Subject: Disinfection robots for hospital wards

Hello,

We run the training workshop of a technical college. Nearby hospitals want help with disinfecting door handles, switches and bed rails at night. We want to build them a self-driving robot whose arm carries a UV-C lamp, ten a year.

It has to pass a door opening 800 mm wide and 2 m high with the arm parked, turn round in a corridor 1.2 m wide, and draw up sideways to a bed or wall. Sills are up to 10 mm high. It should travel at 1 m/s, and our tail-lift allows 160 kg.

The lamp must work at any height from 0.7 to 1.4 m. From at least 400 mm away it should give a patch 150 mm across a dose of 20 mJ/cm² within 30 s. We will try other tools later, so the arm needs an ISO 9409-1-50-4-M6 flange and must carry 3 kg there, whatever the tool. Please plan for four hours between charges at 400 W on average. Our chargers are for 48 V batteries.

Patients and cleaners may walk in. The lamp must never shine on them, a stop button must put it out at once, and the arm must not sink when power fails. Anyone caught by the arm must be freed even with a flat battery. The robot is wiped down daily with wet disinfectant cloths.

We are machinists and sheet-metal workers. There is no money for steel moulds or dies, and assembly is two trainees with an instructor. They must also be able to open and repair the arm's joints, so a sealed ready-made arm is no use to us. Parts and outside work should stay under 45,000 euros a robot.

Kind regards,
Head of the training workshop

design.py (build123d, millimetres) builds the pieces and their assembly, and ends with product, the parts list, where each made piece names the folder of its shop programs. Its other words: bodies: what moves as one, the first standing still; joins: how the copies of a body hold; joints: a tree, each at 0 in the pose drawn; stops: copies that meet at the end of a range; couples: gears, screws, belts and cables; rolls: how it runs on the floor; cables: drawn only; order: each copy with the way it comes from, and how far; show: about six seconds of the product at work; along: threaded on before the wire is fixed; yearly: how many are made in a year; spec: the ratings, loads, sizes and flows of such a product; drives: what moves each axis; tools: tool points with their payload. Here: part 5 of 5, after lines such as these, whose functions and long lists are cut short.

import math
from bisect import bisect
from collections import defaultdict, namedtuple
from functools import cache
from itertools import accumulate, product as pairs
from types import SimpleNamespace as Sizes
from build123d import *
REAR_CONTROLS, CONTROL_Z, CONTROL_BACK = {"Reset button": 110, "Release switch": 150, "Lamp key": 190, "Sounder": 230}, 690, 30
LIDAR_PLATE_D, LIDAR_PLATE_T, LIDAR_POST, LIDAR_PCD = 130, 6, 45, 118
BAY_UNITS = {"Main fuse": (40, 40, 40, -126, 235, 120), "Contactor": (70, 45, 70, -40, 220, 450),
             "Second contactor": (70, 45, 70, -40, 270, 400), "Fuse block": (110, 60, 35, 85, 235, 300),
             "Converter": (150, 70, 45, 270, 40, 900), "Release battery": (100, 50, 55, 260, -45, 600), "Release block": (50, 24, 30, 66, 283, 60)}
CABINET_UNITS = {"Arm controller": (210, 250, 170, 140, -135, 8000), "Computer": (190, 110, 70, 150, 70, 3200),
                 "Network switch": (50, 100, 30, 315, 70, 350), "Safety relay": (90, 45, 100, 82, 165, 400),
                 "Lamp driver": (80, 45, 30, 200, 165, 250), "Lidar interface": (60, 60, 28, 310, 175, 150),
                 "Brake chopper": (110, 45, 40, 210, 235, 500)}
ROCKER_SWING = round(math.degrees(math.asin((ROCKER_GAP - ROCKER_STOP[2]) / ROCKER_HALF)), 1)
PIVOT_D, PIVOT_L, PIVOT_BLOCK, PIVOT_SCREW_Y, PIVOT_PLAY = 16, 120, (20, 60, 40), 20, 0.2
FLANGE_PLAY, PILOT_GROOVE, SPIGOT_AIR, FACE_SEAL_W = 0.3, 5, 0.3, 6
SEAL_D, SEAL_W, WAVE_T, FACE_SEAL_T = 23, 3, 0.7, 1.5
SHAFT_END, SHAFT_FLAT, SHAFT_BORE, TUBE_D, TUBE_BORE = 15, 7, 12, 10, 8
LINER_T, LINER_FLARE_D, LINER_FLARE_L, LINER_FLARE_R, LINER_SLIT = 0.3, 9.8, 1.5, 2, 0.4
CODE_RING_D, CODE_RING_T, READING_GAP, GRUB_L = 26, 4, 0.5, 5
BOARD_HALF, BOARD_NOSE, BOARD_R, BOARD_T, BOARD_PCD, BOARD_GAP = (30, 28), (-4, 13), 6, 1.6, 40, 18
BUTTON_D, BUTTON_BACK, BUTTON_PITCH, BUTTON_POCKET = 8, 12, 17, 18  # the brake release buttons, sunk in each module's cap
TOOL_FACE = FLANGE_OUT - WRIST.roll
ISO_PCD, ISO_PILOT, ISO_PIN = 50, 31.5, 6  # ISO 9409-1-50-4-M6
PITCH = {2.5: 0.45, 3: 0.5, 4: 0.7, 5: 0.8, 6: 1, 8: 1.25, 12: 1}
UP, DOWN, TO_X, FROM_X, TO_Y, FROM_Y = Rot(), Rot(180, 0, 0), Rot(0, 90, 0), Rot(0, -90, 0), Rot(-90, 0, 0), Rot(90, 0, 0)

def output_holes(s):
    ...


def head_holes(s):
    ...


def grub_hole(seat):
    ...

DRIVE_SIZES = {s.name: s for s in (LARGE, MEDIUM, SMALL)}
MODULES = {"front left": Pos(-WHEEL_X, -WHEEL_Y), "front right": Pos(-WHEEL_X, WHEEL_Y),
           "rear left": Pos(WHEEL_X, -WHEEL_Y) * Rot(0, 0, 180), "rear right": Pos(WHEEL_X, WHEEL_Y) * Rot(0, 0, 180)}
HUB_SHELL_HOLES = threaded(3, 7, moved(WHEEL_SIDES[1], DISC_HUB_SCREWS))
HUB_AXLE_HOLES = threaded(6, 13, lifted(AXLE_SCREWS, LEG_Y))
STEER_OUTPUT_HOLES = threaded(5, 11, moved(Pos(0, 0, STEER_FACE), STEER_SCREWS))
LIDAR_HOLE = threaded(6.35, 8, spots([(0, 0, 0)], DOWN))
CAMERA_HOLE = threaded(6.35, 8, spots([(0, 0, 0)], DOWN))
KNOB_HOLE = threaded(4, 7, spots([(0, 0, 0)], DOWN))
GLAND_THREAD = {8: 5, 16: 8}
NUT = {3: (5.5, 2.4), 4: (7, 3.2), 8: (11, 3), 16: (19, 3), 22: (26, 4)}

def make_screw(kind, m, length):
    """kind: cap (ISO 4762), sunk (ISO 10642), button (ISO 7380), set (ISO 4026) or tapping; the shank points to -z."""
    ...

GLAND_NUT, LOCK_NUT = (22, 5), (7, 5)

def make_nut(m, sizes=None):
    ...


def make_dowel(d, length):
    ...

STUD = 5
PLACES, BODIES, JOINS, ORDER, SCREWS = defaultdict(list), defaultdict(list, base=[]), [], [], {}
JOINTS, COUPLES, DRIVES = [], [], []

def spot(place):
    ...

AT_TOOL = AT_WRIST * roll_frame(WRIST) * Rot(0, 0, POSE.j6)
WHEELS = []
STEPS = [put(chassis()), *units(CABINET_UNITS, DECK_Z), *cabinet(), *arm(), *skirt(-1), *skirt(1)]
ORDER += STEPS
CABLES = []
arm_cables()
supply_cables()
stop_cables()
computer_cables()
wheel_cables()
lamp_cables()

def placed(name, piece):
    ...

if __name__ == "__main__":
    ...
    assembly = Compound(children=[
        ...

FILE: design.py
        *placed("Tapping screw M3.9x22", make_screw("tapping", 3.9, 22)),  # Tapping screw M3.9x22
        *placed("Sunk screw M5x20", make_screw("sunk", 5, 20)),  # Sunk screw M5x20
        *placed("Cap screw M6x25", make_screw("cap", 6, 25)),  # Cap screw M6x25
        *placed("Sunk screw M3x10", make_screw("sunk", 3, 10)),  # Sunk screw M3x10
        *placed("Sunk screw M5x16 bright", make_screw("sunk", 5, 16)),  # Sunk screw M5x16 bright
        *placed("Button screw M8x16 bright", make_screw("button", 8, 16)),  # Button screw M8x16 bright
        *placed("Panel nut M16", make_nut(16)),  # Panel nut M16
        *placed("Panel nut M8", make_nut(8)),  # Panel nut M8
        *placed("Button screw M4x35", make_screw("button", 4, 35)),  # Button screw M4x35
        *placed("Lock nut M4", make_nut(4, LOCK_NUT)),  # Lock nut M4
        *placed("Gland nut", make_nut(16, GLAND_NUT)),  # Gland nut
        *placed("Nut M3", make_nut(3)),  # Nut M3
        *placed("Sensor screw 9.5", make_screw("cap", 6.35, 9.5)),  # Sensor screw 9.5
        *placed("Dowel 4x10", make_dowel(4, 10)),  # Dowel 4x10
        *placed("Sensor screw 12.7", make_screw("cap", 6.35, 12.7)),  # Sensor screw 12.7
        *placed("Sunk screw M3x12 bright", make_screw("sunk", 3, 12)),  # Sunk screw M3x12 bright
        *placed("Button screw M4x8", make_screw("button", 4, 8)),  # Button screw M4x8
        *placed("Sunk screw M4x12", make_screw("sunk", 4, 12)),  # Sunk screw M4x12
        *placed("Nut M4", make_nut(4)),  # Nut M4
        *placed("Button screw M5x8", make_screw("button", 5, 8)),  # Button screw M5x8
        *placed("Dowel 16x120", make_dowel(PIVOT_D, PIVOT_L)),  # Dowel 16x120
        *placed("Set screw M6x10", make_screw("set", 6, 10)),  # Set screw M6x10
        *placed("Sunk screw M6x40", make_screw("sunk", 6, 40)),  # Sunk screw M6x40
        *placed("Cap screw M2.5x30", make_screw("cap", 2.5, 30)),  # Cap screw M2.5x30
        *placed("Cap screw M5x22", make_screw("cap", 5, 22)),  # Cap screw M5x22
        *placed("Cap screw M3x6", make_screw("cap", 3, 6)),  # Cap screw M3x6
        *placed("Cap screw M3x8", make_screw("cap", 3, 8)),  # Cap screw M3x8
        *placed("Cap screw M6x16", make_screw("cap", 6, 16)),  # Cap screw M6x16
        *placed("Cap screw M4x20", make_screw("cap", 4, 20)),  # Cap screw M4x20
        *placed("Dowel 6x16", make_dowel(6, 16)),  # Dowel 6x16
        *placed("Cap screw M6x20 bright", make_screw("cap", 6, 20)),  # Cap screw M6x20 bright
        *placed("Sunk screw M3x8", make_screw("sunk", 3, 8)),  # Sunk screw M3x8
        *placed("Cap screw M2.5x8", make_screw("cap", 2.5, 8)),  # Cap screw M2.5x8
        *placed("Cap screw M4x14", make_screw("cap", 4, 14)),  # Cap screw M4x14
        *placed("Sunk screw M6x16", make_screw("sunk", 6, 16)),  # Sunk screw M6x16
        *placed("Button screw M2.5x6", make_screw("button", 2.5, 6)),  # Button screw M2.5x6
        *placed("Set screw M2.5x5", make_screw("set", 2.5, GRUB_L)),  # Set screw M2.5x5
        *placed("Cap screw M3x16", make_screw("cap", 3, 16)),  # Cap screw M3x16
        *placed("Button screw M5x12", make_screw("button", 5, 12)),  # Button screw M5x12
        *placed("Cap screw M4x10 bright", make_screw("cap", 4, 10)),  # Cap screw M4x10 bright
        *placed("Button screw M4x16", make_screw("button", 4, 16)),  # Button screw M4x16
    ])


def made(name, material, finish):
    return {"folder": name.lower().replace(" ", "_"), "material": material, "finish": finish}


def bought(name, finish, grams=None, **more):
    return {"bought": name, "finish": finish, **({"grams": grams} if grams else {}), **more}


def thread(male, d, pitch, z0, z1, place=UP):
    return {"male": male, "d": d, "pitch": pitch, "from": spot(place * Pos(0, 0, z0)), "to": spot(place * Pos(0, 0, z1))}


def threads(holes):
    return [thread(False, h.tap, PITCH.get(h.tap, INCH_PITCH), 0, -h.thread, h.place) for h in holes]


def standoff(length):
    return bought(f"hexagon standoff M3x{length}, male and female", "nickel", material="brass",
                  threads=[thread(True, 3, 0.5, 0, -STUD), thread(False, 3, 0.5, length, length - 7)])


def screw_entry(name, kind, m, length):
    standard = {"cap": "ISO4762 M", "sunk": "ISO10642 M", "button": "ISO7380 M", "set": "ISO4026 M", "tapping": "TAPPING "}[kind]
    return {"bought": f"{standard}{m}x{length}", **({"finish": "zinc steel"} if name.endswith("bright") else {})}


INCH_PITCH = 1.27
PLATE, SHEET, CASTING, STAINLESS = "aluminium 6061-T6", "aluminium 5052-H32", "aluminium A356", "stainless steel 304"  # castings in temper T6
WHITE, BLACK, SILVER, BARE, DARK = "white paint", "#1c1c1e paint", "#c3c4c6 paint", "aluminium", "#202022 plastic"

def drive_pieces(s):
    gear = f"strain wave reducer CSG-{s.name}-100-2UH, with crossed-roller output bearing and solid wave generator"
    motor, brake = f"frameless brushless motor {s.stator} x {s.stack}, 48 V {s.watts} W", f"spring-applied brake {s.case}, {s.holds} N m, 24 V 6 W"
    gear_g, stator_g, magnet_g, brake_g = s.grams
    listed = {
        "Circular spline": bought(gear, "steel", 0.26 * gear_g), "Output bearing outer": bought(gear, "steel", 0.35 * gear_g),
        "Flexspline": bought(gear, "steel", 0.045 * gear_g),
        "Output bearing inner": bought(gear, "steel", 0.24 * gear_g, threads=threads(output_holes(s))),
        "Wave generator": bought(gear, "steel", 0.105 * gear_g),
        "Stator": bought(motor, "copper", stator_g), "Magnet ring": bought(motor, "nickel", magnet_g),
        "Brake magnet": bought(brake, "blackened steel", 0.88 * brake_g), "Brake disc": bought(brake, "steel", 0.12 * brake_g),
        "Encoder head": bought(f"two-track absolute encoder {s.case} in an aluminium carrier, 20 bit, Wiegand multi-turn, 3.3 V supply and signals",
                               BARE, 40, threads=threads(head_holes(s))),
        "Output washer": bought(f"hardened washer {s.washer[0]} x {s.washer[1]}, 300 HV, captive on its class 10.9 screw (ISO 10644, type S)", "steel",
                                material="steel"),
        "Face seal": bought(f"self-adhesive foam tape {FACE_SEAL_T} x {FACE_SEAL_W}, PTFE-faced", "black rubber", material="foam"),
        "Tube liner": bought(f"slit PTFE sleeving {TUBE_BORE} x {LINER_T}, both ends flared", "white plastic", material="PTFE", flexible=True)}
    listed.update({n: made(f"{n} {s.name}", material, finish) for n, material, finish in (
        ("Motor case", PLATE, "nickel"), ("End plate", PLATE, BARE), ("Rotor shaft", "alloy steel 42CrMo4", "steel"),
        ("Cable tube", STAINLESS, "steel"))})
    return {f"{n} {s.name}": entry for n, entry in listed.items()}


MADE = {
    (PLATE, BLACK): ("Floor plate", "Frame plate"), (PLATE, "black anodised"): ("Arm plate", "Pillar", "Steering plate", "Lamp plate", "Lamp clamp",
        "Clamp cap", "Lamp body", "Bezel", "Rear pillar", "Rocker", "Pivot block"),
    (PLATE, BARE): ("Frame post", "Pedestal post", "Stop bar", "Lidar plate", "Fork top", "Leg", "Rim", "Tool flange", "Reflector"),
    (PLATE, "#d4d4da paint"): ("Deck",), (PLATE, WHITE): ("Arm foot",), (PLATE, "#b4b4ba paint"): ("Tool cylinder",),
    (SHEET, BLACK): ("Pedestal wall", "Tail wall", "Tail panel", "Bulkhead", "Cabinet front", "Cabinet rear", "Cabinet left", "Cabinet right",
                     "Vent panel", "Vent hood", "Fan hood", "Lid", "Camera bracket"),
    (SHEET, SILVER): ("Front cover", "Skirt"), (SHEET, BARE): ("Battery strap", "Inner disc", "Outer disc"),
    (CASTING, WHITE): ("Shoulder housing", "Elbow housing", "Wrist housing", "Upper arm", "Forearm"),
    ("PA12", DARK): ("Shoulder cap", "Elbow cap", "Wrist cap", "Shoulder hub cap", "Elbow hub cap", "Wrist hub cap", "Shroud", "Shroud back"),
    ("foam", "black rubber"): ("Shoulder gasket", "Elbow gasket", "Wrist gasket", "Shoulder hub gasket", "Elbow hub gasket", "Wrist hub gasket"),
    ("PA12", "white plastic"): ("Forearm hatch",), ("PA12", "#dcdcde plastic"): ("Leg cover",), ("FR4", "green plastic"): ("Driver board",)}
UNIT_NAMES = {"Main fuse": "fuse holder with fuse 58 V 60 A", "Contactor": "contactor 48 V 100 A with mirror contact and switched precharge, coil 24 V",
              "Second contactor": "contactor 48 V 100 A with mirror contact, coil 24 V",
              "Fuse block": "distribution block 58 V 100 A with six fuses, minus bus and CAN terminals",
              "Converter": "DC converter 48 V to 24, 12 and 5 V, 300 W, with remote on/off",
              "Release battery": "buffer battery module 24 V 1.2 Ah, NiMH, with charger and fuse",
              "Arm controller": "robot arm controller 48 V 12 A, with safe stop input, a 24 V output fused at 3 A and feed-through terminals",
              "Release block": "terminal block 24 V 6 A, two poles of five ways",
              "Computer": "fanless industrial computer 24 V 60 W with radio", "Network switch": "Ethernet switch 24 V 5 W",
              "Safety relay": "two-channel safety relay 24 V with monitored reset, instant and delayed contacts 6 A",
              "Lamp driver": "constant-current LED driver 48 V in, 24 V 0.6 A, with interlock input", "Lidar interface": "lidar interface box 12 V",
              "Brake chopper": "shunt regulator 56 V 100 W"}
CONTROL_NAMES = {"Reset button": ("lit push button 22 mm, 24 V", "blue plastic"), "Lamp key": ("key switch 22 mm, two contacts, 24 V", "nickel"),
                 "Release switch": ("selector switch 22 mm, three latching positions, two make and two break contacts, 24 V 6 A", "black plastic"),
                 "Sounder": ("flashing sounder 22 mm, 24 V", "black plastic")}
PLUG_NAMES = {"Motor plug": ("connector pair MR30, 3 poles, 15 A, 30 A peak", "yellow plastic", 2.5),
              "Supply plug": ("connector pair XT30, 2 poles, 15 A, 30 A peak", "yellow plastic", 2),
              "Signal plug": ("connector pair JST XH, 5 poles, 3 A", "white plastic", 1),
              "Encoder plug": ("connector pair JST GH, 6 poles, 1 A", "white plastic", 0.4),
              "Brake plug": ("connector pair JST GH, 2 poles, 1 A", "white plastic", 0.2),
              "Release plug": ("connector pair JST GH, 2 poles, 1 A", "white plastic", 0.2)}
HUB_MOTOR = "geared hub motor 48 V 200 W with brake and encoder"
STEERING = "hollow-shaft servo actuator 48 V 100 W, strain wave 100:1, with crossed-roller bearing and absolute encoder"
LIDAR, DEPTH_CAMERA = "16-beam lidar 12 V 8 W", "depth camera, USB 5 V 2 W"
TORQUE_HINGE, STOP = "torque hinge 40 x 40, 2.3 N m", "emergency stop button 22 mm, two break contacts, 24 V"
PIECES = {
    **{name: made(name, *how) for how, names in MADE.items() for name in names},
    **{name: entry for s in DRIVE_SIZES.values() for name, entry in drive_pieces(s).items()},
    **{name: screw_entry(name, *size) for name, size in SCREWS.items()},
    **{name: bought(UNIT_NAMES[name], "dark grey paint", sizes[-1]) for name, sizes in {**BAY_UNITS, **CABINET_UNITS}.items()},
    **{name: bought(*what, 40, threads=[thread(True, 22, 1, 0, -CONTROL_BACK)]) for name, what in CONTROL_NAMES.items()},
    **{name: bought(*what) for name, what in PLUG_NAMES.items()},
    "Harness coupler": bought("keyed and latching round micro connector pair 4 x 24, 5 poles, 3 A", "black plastic", 1),
    "Supply coupler": bought("snap-in bullet connector pair in a sleeve 3.6 x 24, 15 A; plus and minus are of opposite gender", "yellow plastic", 1),
    "Release button": bought("sealed momentary push button 8 mm, 24 V", "black plastic", 4, threads=[thread(True, BUTTON_D, 1, 0, -BUTTON_BACK)]),
    "Motor coupler": bought("in-line hub motor connector pair, 3 poles 15 A and 8 signal poles, on an adhesive pad", "black plastic", 12),
    "Rotor bearing outer": {"bought": "BEARING 6803"}, "Rotor bearing inner": {"bought": "BEARING 6803"},
    **{f"Tube bearing {ring}": bought("ball bearing 6700, 10 x 15 x 3", "steel", 0.7) for ring in ("outer", "inner")},
    # The lip seal, like all rubber and foam here, is drawn at its free size.
    "Lip seal": bought("shaft seal 17 x 23 x 3", "black rubber", material="rubber NBR"),
    "Tube seal": bought("shaft seal 10 x 17 x 4", "black rubber", material="rubber NBR"),
    "Retaining ring": bought("single-turn spiral retaining ring VSM-17", "steel", material="spring steel", flexible=True),
    "Wave washer": bought("wave spring washer 26 x 22, free height 1.6", "steel", 1),
    "Motor code ring": bought("code ring 26 x 15 on a hub for a set screw", "nickel", 8, threads=threads(grub_hole(SHAFT_FLAT))),
    "Output code ring": bought("code ring 26 x 10 on a hub for a set screw", "nickel", 10, threads=threads(grub_hole(TUBE_D / 2))),
    "Board standoff": standoff(BOARD_GAP), "Lidar post": standoff(LIDAR_POST),
    **{f"Dowel {size}": {"bought": f"ISO2338 {size}"} for size in ("4x10", "6x16", "16x120")},
    "Relieved pin": bought("relieved locating pin 6 x 12", "steel", material="steel"), "Lock nut M4": {"bought": "ISO10511 M4"},
    "Nut M3": {"bought": "ISO4032 M3"}, "Nut M4": {"bought": "ISO4032 M4"}, "Clinch nut": {"bought": "CLINCH M4"},
    **{f"Panel nut M{m}": bought(f"panel nut M{m}x1", "nickel", material="brass", threads=[thread(False, m, 1, 0, NUT[m][1])]) for m in (8, 16, 22)},
    **{f"Sensor screw {n}": bought(f"socket cap screw 1/4-20 x {n}", "steel", material="steel", threads=[thread(True, 6.35, INCH_PITCH, 0, -n)])
       for n in (9.5, 12.7)},
    "Arm socket": bought("heavy-duty feed-through connector, 12 poles, 48 V 25 A", "grey paint", 60),
    "Arm plug": bought("heavy-duty feed-through connector, 12 poles, 48 V 25 A", "grey paint", 120),
    "Round socket": bought("M12 feed-through socket, 5 poles, 4 A", "nickel", 15, threads=[thread(True, 12, 1, 0, -9)]),
    "Vent plug": bought("pressure equalising plug M12", "blackened steel", 8, threads=[thread(True, 12, 1, 0, -9)]),
    "Emitter": bought("UV-C LED module 275 nm, 24 V 15 W, 0.43 W radiant, four dies in one package, on a notched copper core", "copper", 10),
    "Lens": bought("fused-silica plano-convex lens 44, f 50", "#6aa8ff clear", 19, material="glass"),
    "Thermal pad": bought("graphite thermal pad 28 x 0.2", "dark grey paint", 0.2),
    "Lens gasket": bought("flat gasket 44 x 38 x 2", "black rubber", material="rubber FKM"),
    "Lead sleeve": bought("slit silicone sleeve 5.2 x 3.8, cut 4 long", "white rubber", material="silicone"),
    "Fan guard": bought("wire finger guard 80", "chrome", 15),
    "Rocker bush": bought("wrapped flanged bush 16 x 18 x 17, PTFE-lined", "steel", 8),
    "Rocker stop": bought("self-adhesive polyurethane pad 60 x 12 x 2, 90 Shore A", "black plastic", material="TPU"),
    "Main switch": bought("battery isolator switch 22 mm, 60 V 100 A", "red plastic", 90, threads=[thread(True, 22, 1, 0, -CONTROL_BACK)]),
    "Bay vent": bought("hooded membrane vent M22", "black plastic", 12, threads=[thread(True, 22, 1, 0, -10)]),
    "Hub motor shell": bought(HUB_MOTOR, "dark grey paint", 1500, threads=threads(HUB_SHELL_HOLES)),
    "Hub motor axle": bought(HUB_MOTOR, "steel", 2000, threads=threads(HUB_AXLE_HOLES)),
    "Steering actuator": bought(STEERING, "dark grey paint", 1100),
    "Steering output": bought(STEERING, "steel", 400, threads=threads(STEER_OUTPUT_HOLES)),
    "Front tyre": bought("bond-on polyurethane tread 200 x 50", "#38383a plastic", 500, material="TPU"),
    "Rear tyre": bought("bond-on polyurethane tread 200 x 50, natural", "#a08838 plastic", 500, material="TPU"),
    "Wheel drive": bought("two-channel servo drive 48 V 15 A, CAN, with safe torque off, a separate 24 V brake supply and a brake release input",
                          "dark grey paint", 250),
    "Battery": bought("lithium battery 48 V 42 Ah with protection board and thermistor", "blue plastic", 21600),
    "Fan": bought("fan 80 x 25, 24 V 2 W", "black plastic", 80, material="PBT-GF30"),
    "Lidar": bought(LIDAR, BARE, 770, threads=threads(LIDAR_HOLE)), "Lidar window": bought(LIDAR, "#24504c plastic", 60),
    "Camera": bought(DEPTH_CAMERA, BARE, 68, threads=threads(CAMERA_HOLE)), "Camera glass": bought(DEPTH_CAMERA, "black plastic", 4),
    "Inertial unit": bought("inertial sensor, USB 5 V 1 W", "white plastic", 60, threads=threads(CAMERA_HOLE)),
    "Fixed leaf": bought(TORQUE_HINGE, BLACK, 25), "Moving leaf": bought(TORQUE_HINGE, BLACK, 20),
    "Knob": bought("knob 12, M4", "nickel", 6, threads=threads(KNOB_HOLE)),
    "Wall clip": bought("adhesive cable clip 28 x 28", "black plastic", 2),
    "Cable clip": bought("adhesive cable clip 12 x 12", "clear", material="TPU"),
    "Cable gland": bought("cable gland M16, for one or two cables", "black plastic", 8, threads=[thread(True, 16, 1.5, 0, -GLAND_THREAD[16])]),
    "Gland nut": bought("lock nut M16x1.5", "black plastic", 2, threads=[thread(False, 16, 1.5, 0, GLAND_NUT[1])]),
    "Lamp gland": bought("cable gland M8", "black plastic", 3, threads=[thread(True, 8, 1.25, 0, -GLAND_THREAD[8])]),
    "Edge strip": bought("self-adhesive edge strip 2 x 6", "black rubber", material="rubber EPDM"),
    "Hatch seal": bought("self-adhesive foam tape 2 x 6", "white plastic", material="foam"),
    "Strap pad": bought("self-adhesive foam pad 30 x 30 x 4", "black rubber", material="foam"),
    "Deck buffer": bought("self-adhesive rubber buffer 24 x 16", "black rubber", material="rubber EPDM"),
    "Skirt clip": bought("panel clamp 26 x 17", "black plastic", 3), "Grommet": bought("grommet 16 x 12", "black rubber", material="rubber EPDM"),
    "Stop button": bought(STOP, "black plastic", 45, threads=[thread(True, 22, 1, 0, -36)]), "Stop mushroom": bought(STOP, "#c8202c plastic", 10),
    "Power button": bought("lit latching push button 16 mm, 24 V", "#b8c4ff plastic", 15, threads=[thread(True, 16, 1, 0, -26)]),
    "Pilot lamp": bought("indicator lamp 8 mm, 24 V", "nickel", 5, threads=[thread(True, 8, 1, 0, -16)]),
    "Charging socket": bought("charging socket 22 mm, 60 V 16 A", "black plastic", 30, threads=[thread(True, 22, 1, 0, -26)])}

STEERS = [corner + " steer" for corner in MODULES]
product = {
    "name": "UV disinfection mobile manipulator",
    "yearly": 10,
    "pieces": PIECES,
    "bodies": dict(BODIES),
    "joins": JOINS,
    "joints": JOINTS,
    "stops": [{"joint": "lid", "at": 0, "between": ["Lid-1", "Cabinet front-1"]},
              {"joint": "lid", "at": 90, "between": ["Moving leaf-1", "Fixed leaf-1"]},
              *({"joint": "rocker", "at": side * ROCKER_SWING, "between": ["Rocker-1", f"Rocker stop-{k}"]} for k, side in enumerate((-1, 1), 1))],
    "couples": COUPLES,
    "drives": DRIVES,
    "tools": [{"on": "Tool flange-1", "at": spot(AT_TOOL * Pos(0, 0, TOOL_FACE)), "payload_kg": 3}],
    "rolls": {"along": [-1, 0, 0], "wheels": WHEELS},
    "cables": CABLES,
    "order": ORDER,
    "show": [
        {"move": {"roll": 350}, "seconds": 1.2},
        {"light": True, "move": {"waist": -30, "shoulder": -25, "elbow": 10, "forearm roll": 25, "wrist pitch": -30, "tool roll": -30},
         "seconds": 1.3},
        {"move": {"waist": 20, "shoulder": 25, "elbow": 20, "forearm roll": -25, "wrist pitch": -70, "tool roll": 35}, "seconds": 1.5},
        {"move": {**{steer: 90 for steer in STEERS}, "waist": -61, "shoulder": 50, "elbow": 35, "forearm roll": 0, "wrist pitch": -95,
                  "tool roll": 30}, "seconds": 1.5},
        {"move": {**{steer: -90 for steer in STEERS}, "waist": 0, "shoulder": 0, "elbow": 0, "wrist pitch": 0, "tool roll": 0}, "seconds": 1.5},
        {"move": {steer: 0 for steer in STEERS}, "seconds": 0.6}],
    "spec": {"grams": 150000, "volts": 48, "watts": 400, "run_hours": 4, "mates": [["Tool flange-1", f"PCD {ISO_PCD}"]]},
}
